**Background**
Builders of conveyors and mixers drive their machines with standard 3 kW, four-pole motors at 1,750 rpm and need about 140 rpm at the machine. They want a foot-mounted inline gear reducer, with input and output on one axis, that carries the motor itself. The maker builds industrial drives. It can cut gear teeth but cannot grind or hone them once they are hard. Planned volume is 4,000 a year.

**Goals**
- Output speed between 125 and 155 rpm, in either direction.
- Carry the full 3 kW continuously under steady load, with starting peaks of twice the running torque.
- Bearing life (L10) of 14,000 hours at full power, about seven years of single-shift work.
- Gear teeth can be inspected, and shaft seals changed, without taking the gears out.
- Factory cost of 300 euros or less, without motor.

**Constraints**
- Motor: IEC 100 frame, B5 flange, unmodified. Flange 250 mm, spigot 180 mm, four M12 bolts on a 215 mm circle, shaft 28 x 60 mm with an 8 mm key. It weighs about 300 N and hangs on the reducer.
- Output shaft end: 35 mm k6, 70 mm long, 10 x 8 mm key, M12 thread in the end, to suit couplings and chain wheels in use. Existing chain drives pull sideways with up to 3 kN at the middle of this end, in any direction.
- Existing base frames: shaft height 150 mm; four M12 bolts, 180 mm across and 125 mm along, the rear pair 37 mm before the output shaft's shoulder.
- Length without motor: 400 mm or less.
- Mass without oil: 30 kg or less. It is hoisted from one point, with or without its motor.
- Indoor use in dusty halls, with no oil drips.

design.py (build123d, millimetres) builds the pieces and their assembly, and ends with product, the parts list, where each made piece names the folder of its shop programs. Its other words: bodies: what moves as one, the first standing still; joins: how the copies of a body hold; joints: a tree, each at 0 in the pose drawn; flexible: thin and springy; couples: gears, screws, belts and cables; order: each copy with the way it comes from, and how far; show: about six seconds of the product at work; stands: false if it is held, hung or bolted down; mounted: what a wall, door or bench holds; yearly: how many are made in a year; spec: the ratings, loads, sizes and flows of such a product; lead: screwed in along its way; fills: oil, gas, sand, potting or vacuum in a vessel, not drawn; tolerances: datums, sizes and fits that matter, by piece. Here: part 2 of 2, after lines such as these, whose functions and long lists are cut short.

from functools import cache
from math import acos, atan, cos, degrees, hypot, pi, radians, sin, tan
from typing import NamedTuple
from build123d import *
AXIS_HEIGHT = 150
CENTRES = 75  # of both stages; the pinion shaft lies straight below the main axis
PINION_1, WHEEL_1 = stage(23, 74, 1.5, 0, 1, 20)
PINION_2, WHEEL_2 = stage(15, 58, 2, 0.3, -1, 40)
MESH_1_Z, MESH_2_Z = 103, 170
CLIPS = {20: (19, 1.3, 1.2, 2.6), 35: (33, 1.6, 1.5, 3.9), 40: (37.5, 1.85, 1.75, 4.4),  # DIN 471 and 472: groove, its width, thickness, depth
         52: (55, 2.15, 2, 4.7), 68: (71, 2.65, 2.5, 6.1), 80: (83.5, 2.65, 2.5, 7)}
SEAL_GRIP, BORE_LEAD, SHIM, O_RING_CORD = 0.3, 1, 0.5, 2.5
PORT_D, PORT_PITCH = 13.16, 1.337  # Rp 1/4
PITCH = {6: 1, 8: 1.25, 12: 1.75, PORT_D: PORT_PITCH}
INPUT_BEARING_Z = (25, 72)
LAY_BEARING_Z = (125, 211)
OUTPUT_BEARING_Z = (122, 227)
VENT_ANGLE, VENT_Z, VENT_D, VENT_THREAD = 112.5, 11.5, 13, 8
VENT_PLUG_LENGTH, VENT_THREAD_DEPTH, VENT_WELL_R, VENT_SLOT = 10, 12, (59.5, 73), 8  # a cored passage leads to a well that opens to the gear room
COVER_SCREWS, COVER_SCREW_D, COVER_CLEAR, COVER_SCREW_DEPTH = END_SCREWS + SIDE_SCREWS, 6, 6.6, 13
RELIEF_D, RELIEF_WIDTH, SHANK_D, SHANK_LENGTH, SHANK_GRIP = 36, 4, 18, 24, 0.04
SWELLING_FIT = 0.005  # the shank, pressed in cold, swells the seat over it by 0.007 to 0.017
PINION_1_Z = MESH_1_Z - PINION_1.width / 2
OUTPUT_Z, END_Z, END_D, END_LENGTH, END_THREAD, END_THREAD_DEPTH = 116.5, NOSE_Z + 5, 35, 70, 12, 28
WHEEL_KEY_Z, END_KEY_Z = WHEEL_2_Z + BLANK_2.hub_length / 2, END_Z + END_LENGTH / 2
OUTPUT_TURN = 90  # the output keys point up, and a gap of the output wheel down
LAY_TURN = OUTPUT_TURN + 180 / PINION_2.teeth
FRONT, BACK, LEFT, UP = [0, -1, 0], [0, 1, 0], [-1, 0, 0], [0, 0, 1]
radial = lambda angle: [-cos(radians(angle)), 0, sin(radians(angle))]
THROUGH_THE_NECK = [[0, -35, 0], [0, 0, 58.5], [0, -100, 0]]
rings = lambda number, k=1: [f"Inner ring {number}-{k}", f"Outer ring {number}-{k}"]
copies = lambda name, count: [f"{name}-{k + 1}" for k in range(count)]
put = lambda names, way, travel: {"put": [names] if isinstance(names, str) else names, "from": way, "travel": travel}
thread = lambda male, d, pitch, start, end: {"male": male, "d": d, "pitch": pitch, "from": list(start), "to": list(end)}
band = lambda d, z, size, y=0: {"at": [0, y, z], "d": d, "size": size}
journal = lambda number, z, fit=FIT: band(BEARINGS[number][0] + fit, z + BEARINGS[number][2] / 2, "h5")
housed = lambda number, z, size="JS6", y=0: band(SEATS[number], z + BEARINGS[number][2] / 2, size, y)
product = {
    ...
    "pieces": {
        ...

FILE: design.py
        **{f"Circlip {size}": {"bought": f"circlip DIN {471 if groove_d < size else 472} {size}x{thick}", "material": "spring steel", "finish": "blackened steel", "flexible": True}
           for size, (groove_d, _, thick, _) in CLIPS.items()},
        # Shims are picked to suit each stack, in steps of 0.1
        **{f"{name} shim": {"bought": f"shim ring DIN 988 {size}x{SHIM}", "material": "spring steel", "finish": "steel"}
           for name, size in (("Input", "55x68"), ("Pinion", "42x52"), ("Wheel", "20x28"), ("Output", "35x45"))},
        "Input seal": {"bought": "shaft seal DIN 3760 A 40x72x7 NBR", "material": "rubber NBR", "finish": "#2f3d3c rubber"},
        "Output seal": {"bought": "shaft seal DIN 3760 A 40x80x10 NBR", "material": "rubber NBR", "finish": "#2f3d3c rubber"},
        "Closing cap": {"bought": "bore sealing cap 52x7 NBR", "material": "rubber NBR", "finish": "black rubber"},
        "O-ring": {"bought": "ORING 148x2.5", "material": "rubber NBR"},
        "Vent washer": {"bought": "sealing washer 8x20x1", "material": "PA6", "finish": "#1c7a5a plastic"},
        "Vent plug": {"bought": "breather plug M8 with sintered filter", "material": "steel", "finish": "zinc steel", "threads": [thread(True, VENT_THREAD, PITCH[VENT_THREAD], (0, 0, 0), (0, 0, -VENT_PLUG_LENGTH))]},
        "Oil plug": {"bought": "taper plug DIN 906 R1/4, coated with thread sealant", "material": "steel", "finish": "zinc steel", "threads": [thread(True, PORT_D, PORT_PITCH, (0, 0, 0), (0, 0, -10))]},
        "Bracket washer": {"bought": "ISO7089 M12", "finish": "zinc steel"},
        "Bracket bolt": {"bought": "ISO4017 M12x35", "finish": "zinc steel"},
        # Adapter and cover screws go in with thread locker, which is not listed
        "Adapter screw": {"bought": "ISO4762 M8x30", "finish": "zinc steel"},
        "Cover screw": {"bought": "ISO7380 M6x16", "finish": "zinc steel"},
        # Motor bolts and washers are only started in their bosses; they clamp once a motor's flange lies under them
        "Motor washer": {"bought": "ISO7089 M12", "finish": "zinc steel"},
        "Motor bolt": {"bought": "ISO4017 M12x35", "finish": "zinc steel"},
    },
    # On the sizes as drawn, these bands give the pinion's shank H6/s6, the journals k5, and the bearing bores H6 in iron and J7 in aluminium
    "tolerances": {
        "Input pinion": {"features": [band(SHANK_D + SHANK_GRIP, -SHANK_LENGTH / 2, "h6")]},
        "Input shaft": {"features": [band(SHANK_D, PINION_1_Z - SHANK_LENGTH / 2, "H6"), journal(6008, INPUT_BEARING_Z[0]), journal(6008, INPUT_BEARING_Z[1], SWELLING_FIT)]},
        "Pinion shaft": {"features": [journal(6204, LAY_BEARING_Z[0]), journal(6304, LAY_BEARING_Z[1])]},
        "Output shaft": {"features": [journal(6207, OUTPUT_BEARING_Z[0]), journal(6208, OUTPUT_BEARING_Z[1])]},
        "Motor adapter": {"features": [housed(6008, INPUT_BEARING_Z[0], [-0.022, 0.008])]},
        "Housing": {"features": [housed(6207, OUTPUT_BEARING_Z[0]), housed(6208, OUTPUT_BEARING_Z[1]), housed(6204, LAY_BEARING_Z[0], y=-CENTRES), housed(6304, LAY_BEARING_Z[1], y=-CENTRES)]},
    },
    "bodies": {
        "frame": ["Housing-1"],
        "input": ["Input shaft-1", "Input pinion-1", *copies("Inner ring 6008", 2)],
        "pinion shaft": ["Pinion shaft-1", "First wheel-1", "First wheel key-1", "Pinion spacer-1", "Wheel shim-1", "Circlip 20-1", "Inner ring 6204-1", "Inner ring 6304-1"],
        "output": ["Output shaft-1", "Output wheel-1", "Output wheel key-1", "Shaft end key-1", "Output spacer-1", "Output shim-1", "Circlip 35-1", "Circlip 40-1", "Inner ring 6207-1", "Inner ring 6208-1"],
    },
    "joins": [
        *[[name, "Input shaft-1", "press"] for name in ("Input pinion-1", *copies("Inner ring 6008", 2))],
        *[[name, "Pinion shaft-1", "press"] for name in ("First wheel key-1", "Inner ring 6204-1", "Inner ring 6304-1")],
        *[[name, "Output shaft-1", "press"] for name in ("Output wheel-1", "Output wheel key-1", "Shaft end key-1", "Inner ring 6207-1", "Inner ring 6208-1")],
        ["Input seal-1", "Motor adapter-1", "press"], ["Output seal-1", "Housing-1", "press"], ["Closing cap-1", "Housing-1", "press"],
        *[[f"Circlip {size}-1", name, "snap"] for size, name in ((20, "Pinion shaft-1"), (35, "Output shaft-1"), (40, "Output shaft-1"), (52, "Housing-1"), (68, "Motor adapter-1"), (80, "Housing-1"))],
        ["Rating plate-1", "Cover-1", "glue"],
    ],
    "joints": [
        {"name": "input", "type": "hinge", "on": "frame", "moves": "input", "at": [0, INPUT_BEARING_Z[0], AXIS_HEIGHT], "axis": BACK},
        {"name": "pinion shaft", "type": "hinge", "on": "frame", "moves": "pinion shaft", "at": [0, MESH_2_Z, AXIS_HEIGHT - CENTRES], "axis": BACK},
        {"name": "output", "type": "hinge", "on": "frame", "moves": "output", "at": [0, MESH_2_Z, AXIS_HEIGHT], "axis": BACK},
    ],
    "couples": [
        {"follows": "pinion shaft", "drive": "input", "ratio": -PINION_1.teeth / WHEEL_1.teeth, "between": ["First wheel-1", "Input pinion-1"]},
        {"follows": "output", "drive": "pinion shaft", "ratio": -PINION_2.teeth / WHEEL_2.teeth, "between": ["Output wheel-1", "Pinion shaft-1"]},
    ],
    "order": [
        {"put": ["Housing-1"]},
        {"group": "pinion shaft", "steps": [{"put": ["Pinion shaft-1"]}, put(rings(6304), BACK, 20), put(rings(6204), FRONT, 60), put("Pinion spacer-1", FRONT, 45), put("First wheel key-1", radial(LAY_TURN), 10)]},
        put("@pinion shaft", BACK, 170), put("Pinion shim-1", BACK, 30), put("Circlip 52-1", BACK, 30), put("Closing cap-1", BACK, 15),
        put("Output wheel-1", UP, 130),
        {"group": "output shaft", "steps": [{"put": ["Output shaft-1"]}, put(rings(6208), BACK, 120), put("Circlip 40-1", BACK, 100), put("Output wheel key-1", radial(OUTPUT_TURN), 10)]},
        put("@output shaft", BACK, 140), put("Circlip 80-1", BACK, 100), put("Output seal-1", BACK, 90),
        put("Output spacer-1", FRONT, 130), put(rings(6207), FRONT, 120), put("Output shim-1", FRONT, 100), put("Circlip 35-1", FRONT, 100),
        *[{"put": [name], "path": THROUGH_THE_NECK} for name in ("First wheel-1", "Wheel shim-1", "Circlip 20-1")],
        {"group": "input shaft", "steps": [{"put": ["Input shaft-1"]}, put("Input pinion-1", BACK, 30), put(rings(6008, 1), FRONT, 40), put(rings(6008, 2), BACK, 50)]},
        {"group": "adapter", "steps": [{"put": ["Motor adapter-1"]}, put("@input shaft", FRONT, 120), put("Input shim-1", FRONT, 30), put("Circlip 68-1", FRONT, 30), put("Input seal-1", FRONT, 25),
                                       put("O-ring-1", BACK, 90), put("Vent washer-1", radial(VENT_ANGLE), 10), put("Vent plug-1", radial(VENT_ANGLE), 15)]},
        {**put("@adapter", FRONT, 100), "lead": PINION_1.lead, "at": [0, 0, AXIS_HEIGHT]},
        put(copies("Adapter screw", 4), FRONT, 45),
        put("Cover gasket-1", UP, 30), put("Cover-1", UP, 30), put(copies("Cover screw", len(COVER_SCREWS)), UP, 25), put("Rating plate-1", UP, 10),
        put(copies("Oil plug", 2), LEFT, 45), put("Oil plug-3", UP, 20), put("Lifting bracket-1", LEFT, 30), put(copies("Bracket washer", 2), LEFT, 10), put(copies("Bracket bolt", 2), LEFT, 40), put("Shaft end key-1", radial(OUTPUT_TURN), 10),
        put(copies("Motor washer", 4), FRONT, 10), put(copies("Motor bolt", 4), FRONT, 30),
    ],
    "show": [{"move": {"input": 2240}, "seconds": 6, "steady": True}],
    "fills": [{"in": "Housing-1", "of": "mineral oil", "litres": 2}],
    "stands": False,
    "mounted": ["Housing-1"],
    "spec": {
        "mates": [["Motor adapter-1", "IEC 100 B5 input", [0, 0, AXIS_HEIGHT], FRONT], ["Input shaft-1", "keyed hub 28"],
                  ["Output shaft-1", "keyed shaft 35", [0, END_Z + END_LENGTH / 4, AXIS_HEIGHT], BACK]],
        "size": [252, 375, 338],
        "grams": 27000,
        "work": [{"drive": "input", "by": "motor", "out": "output", "travel": 29, "newtons": 195000, "rated": 16400}],
        "loads": [{"joint": "output", "newton_metres": 425}, {"on": "Output shaft-1", "newtons": 3000, "way": [0, 0, -1], "at": [0, END_KEY_Z, AXIS_HEIGHT]},
                  {"on": "Motor adapter-1", "newtons": 300, "way": [0, 0, -1], "at": [0, 0, AXIS_HEIGHT]}],
    },
}
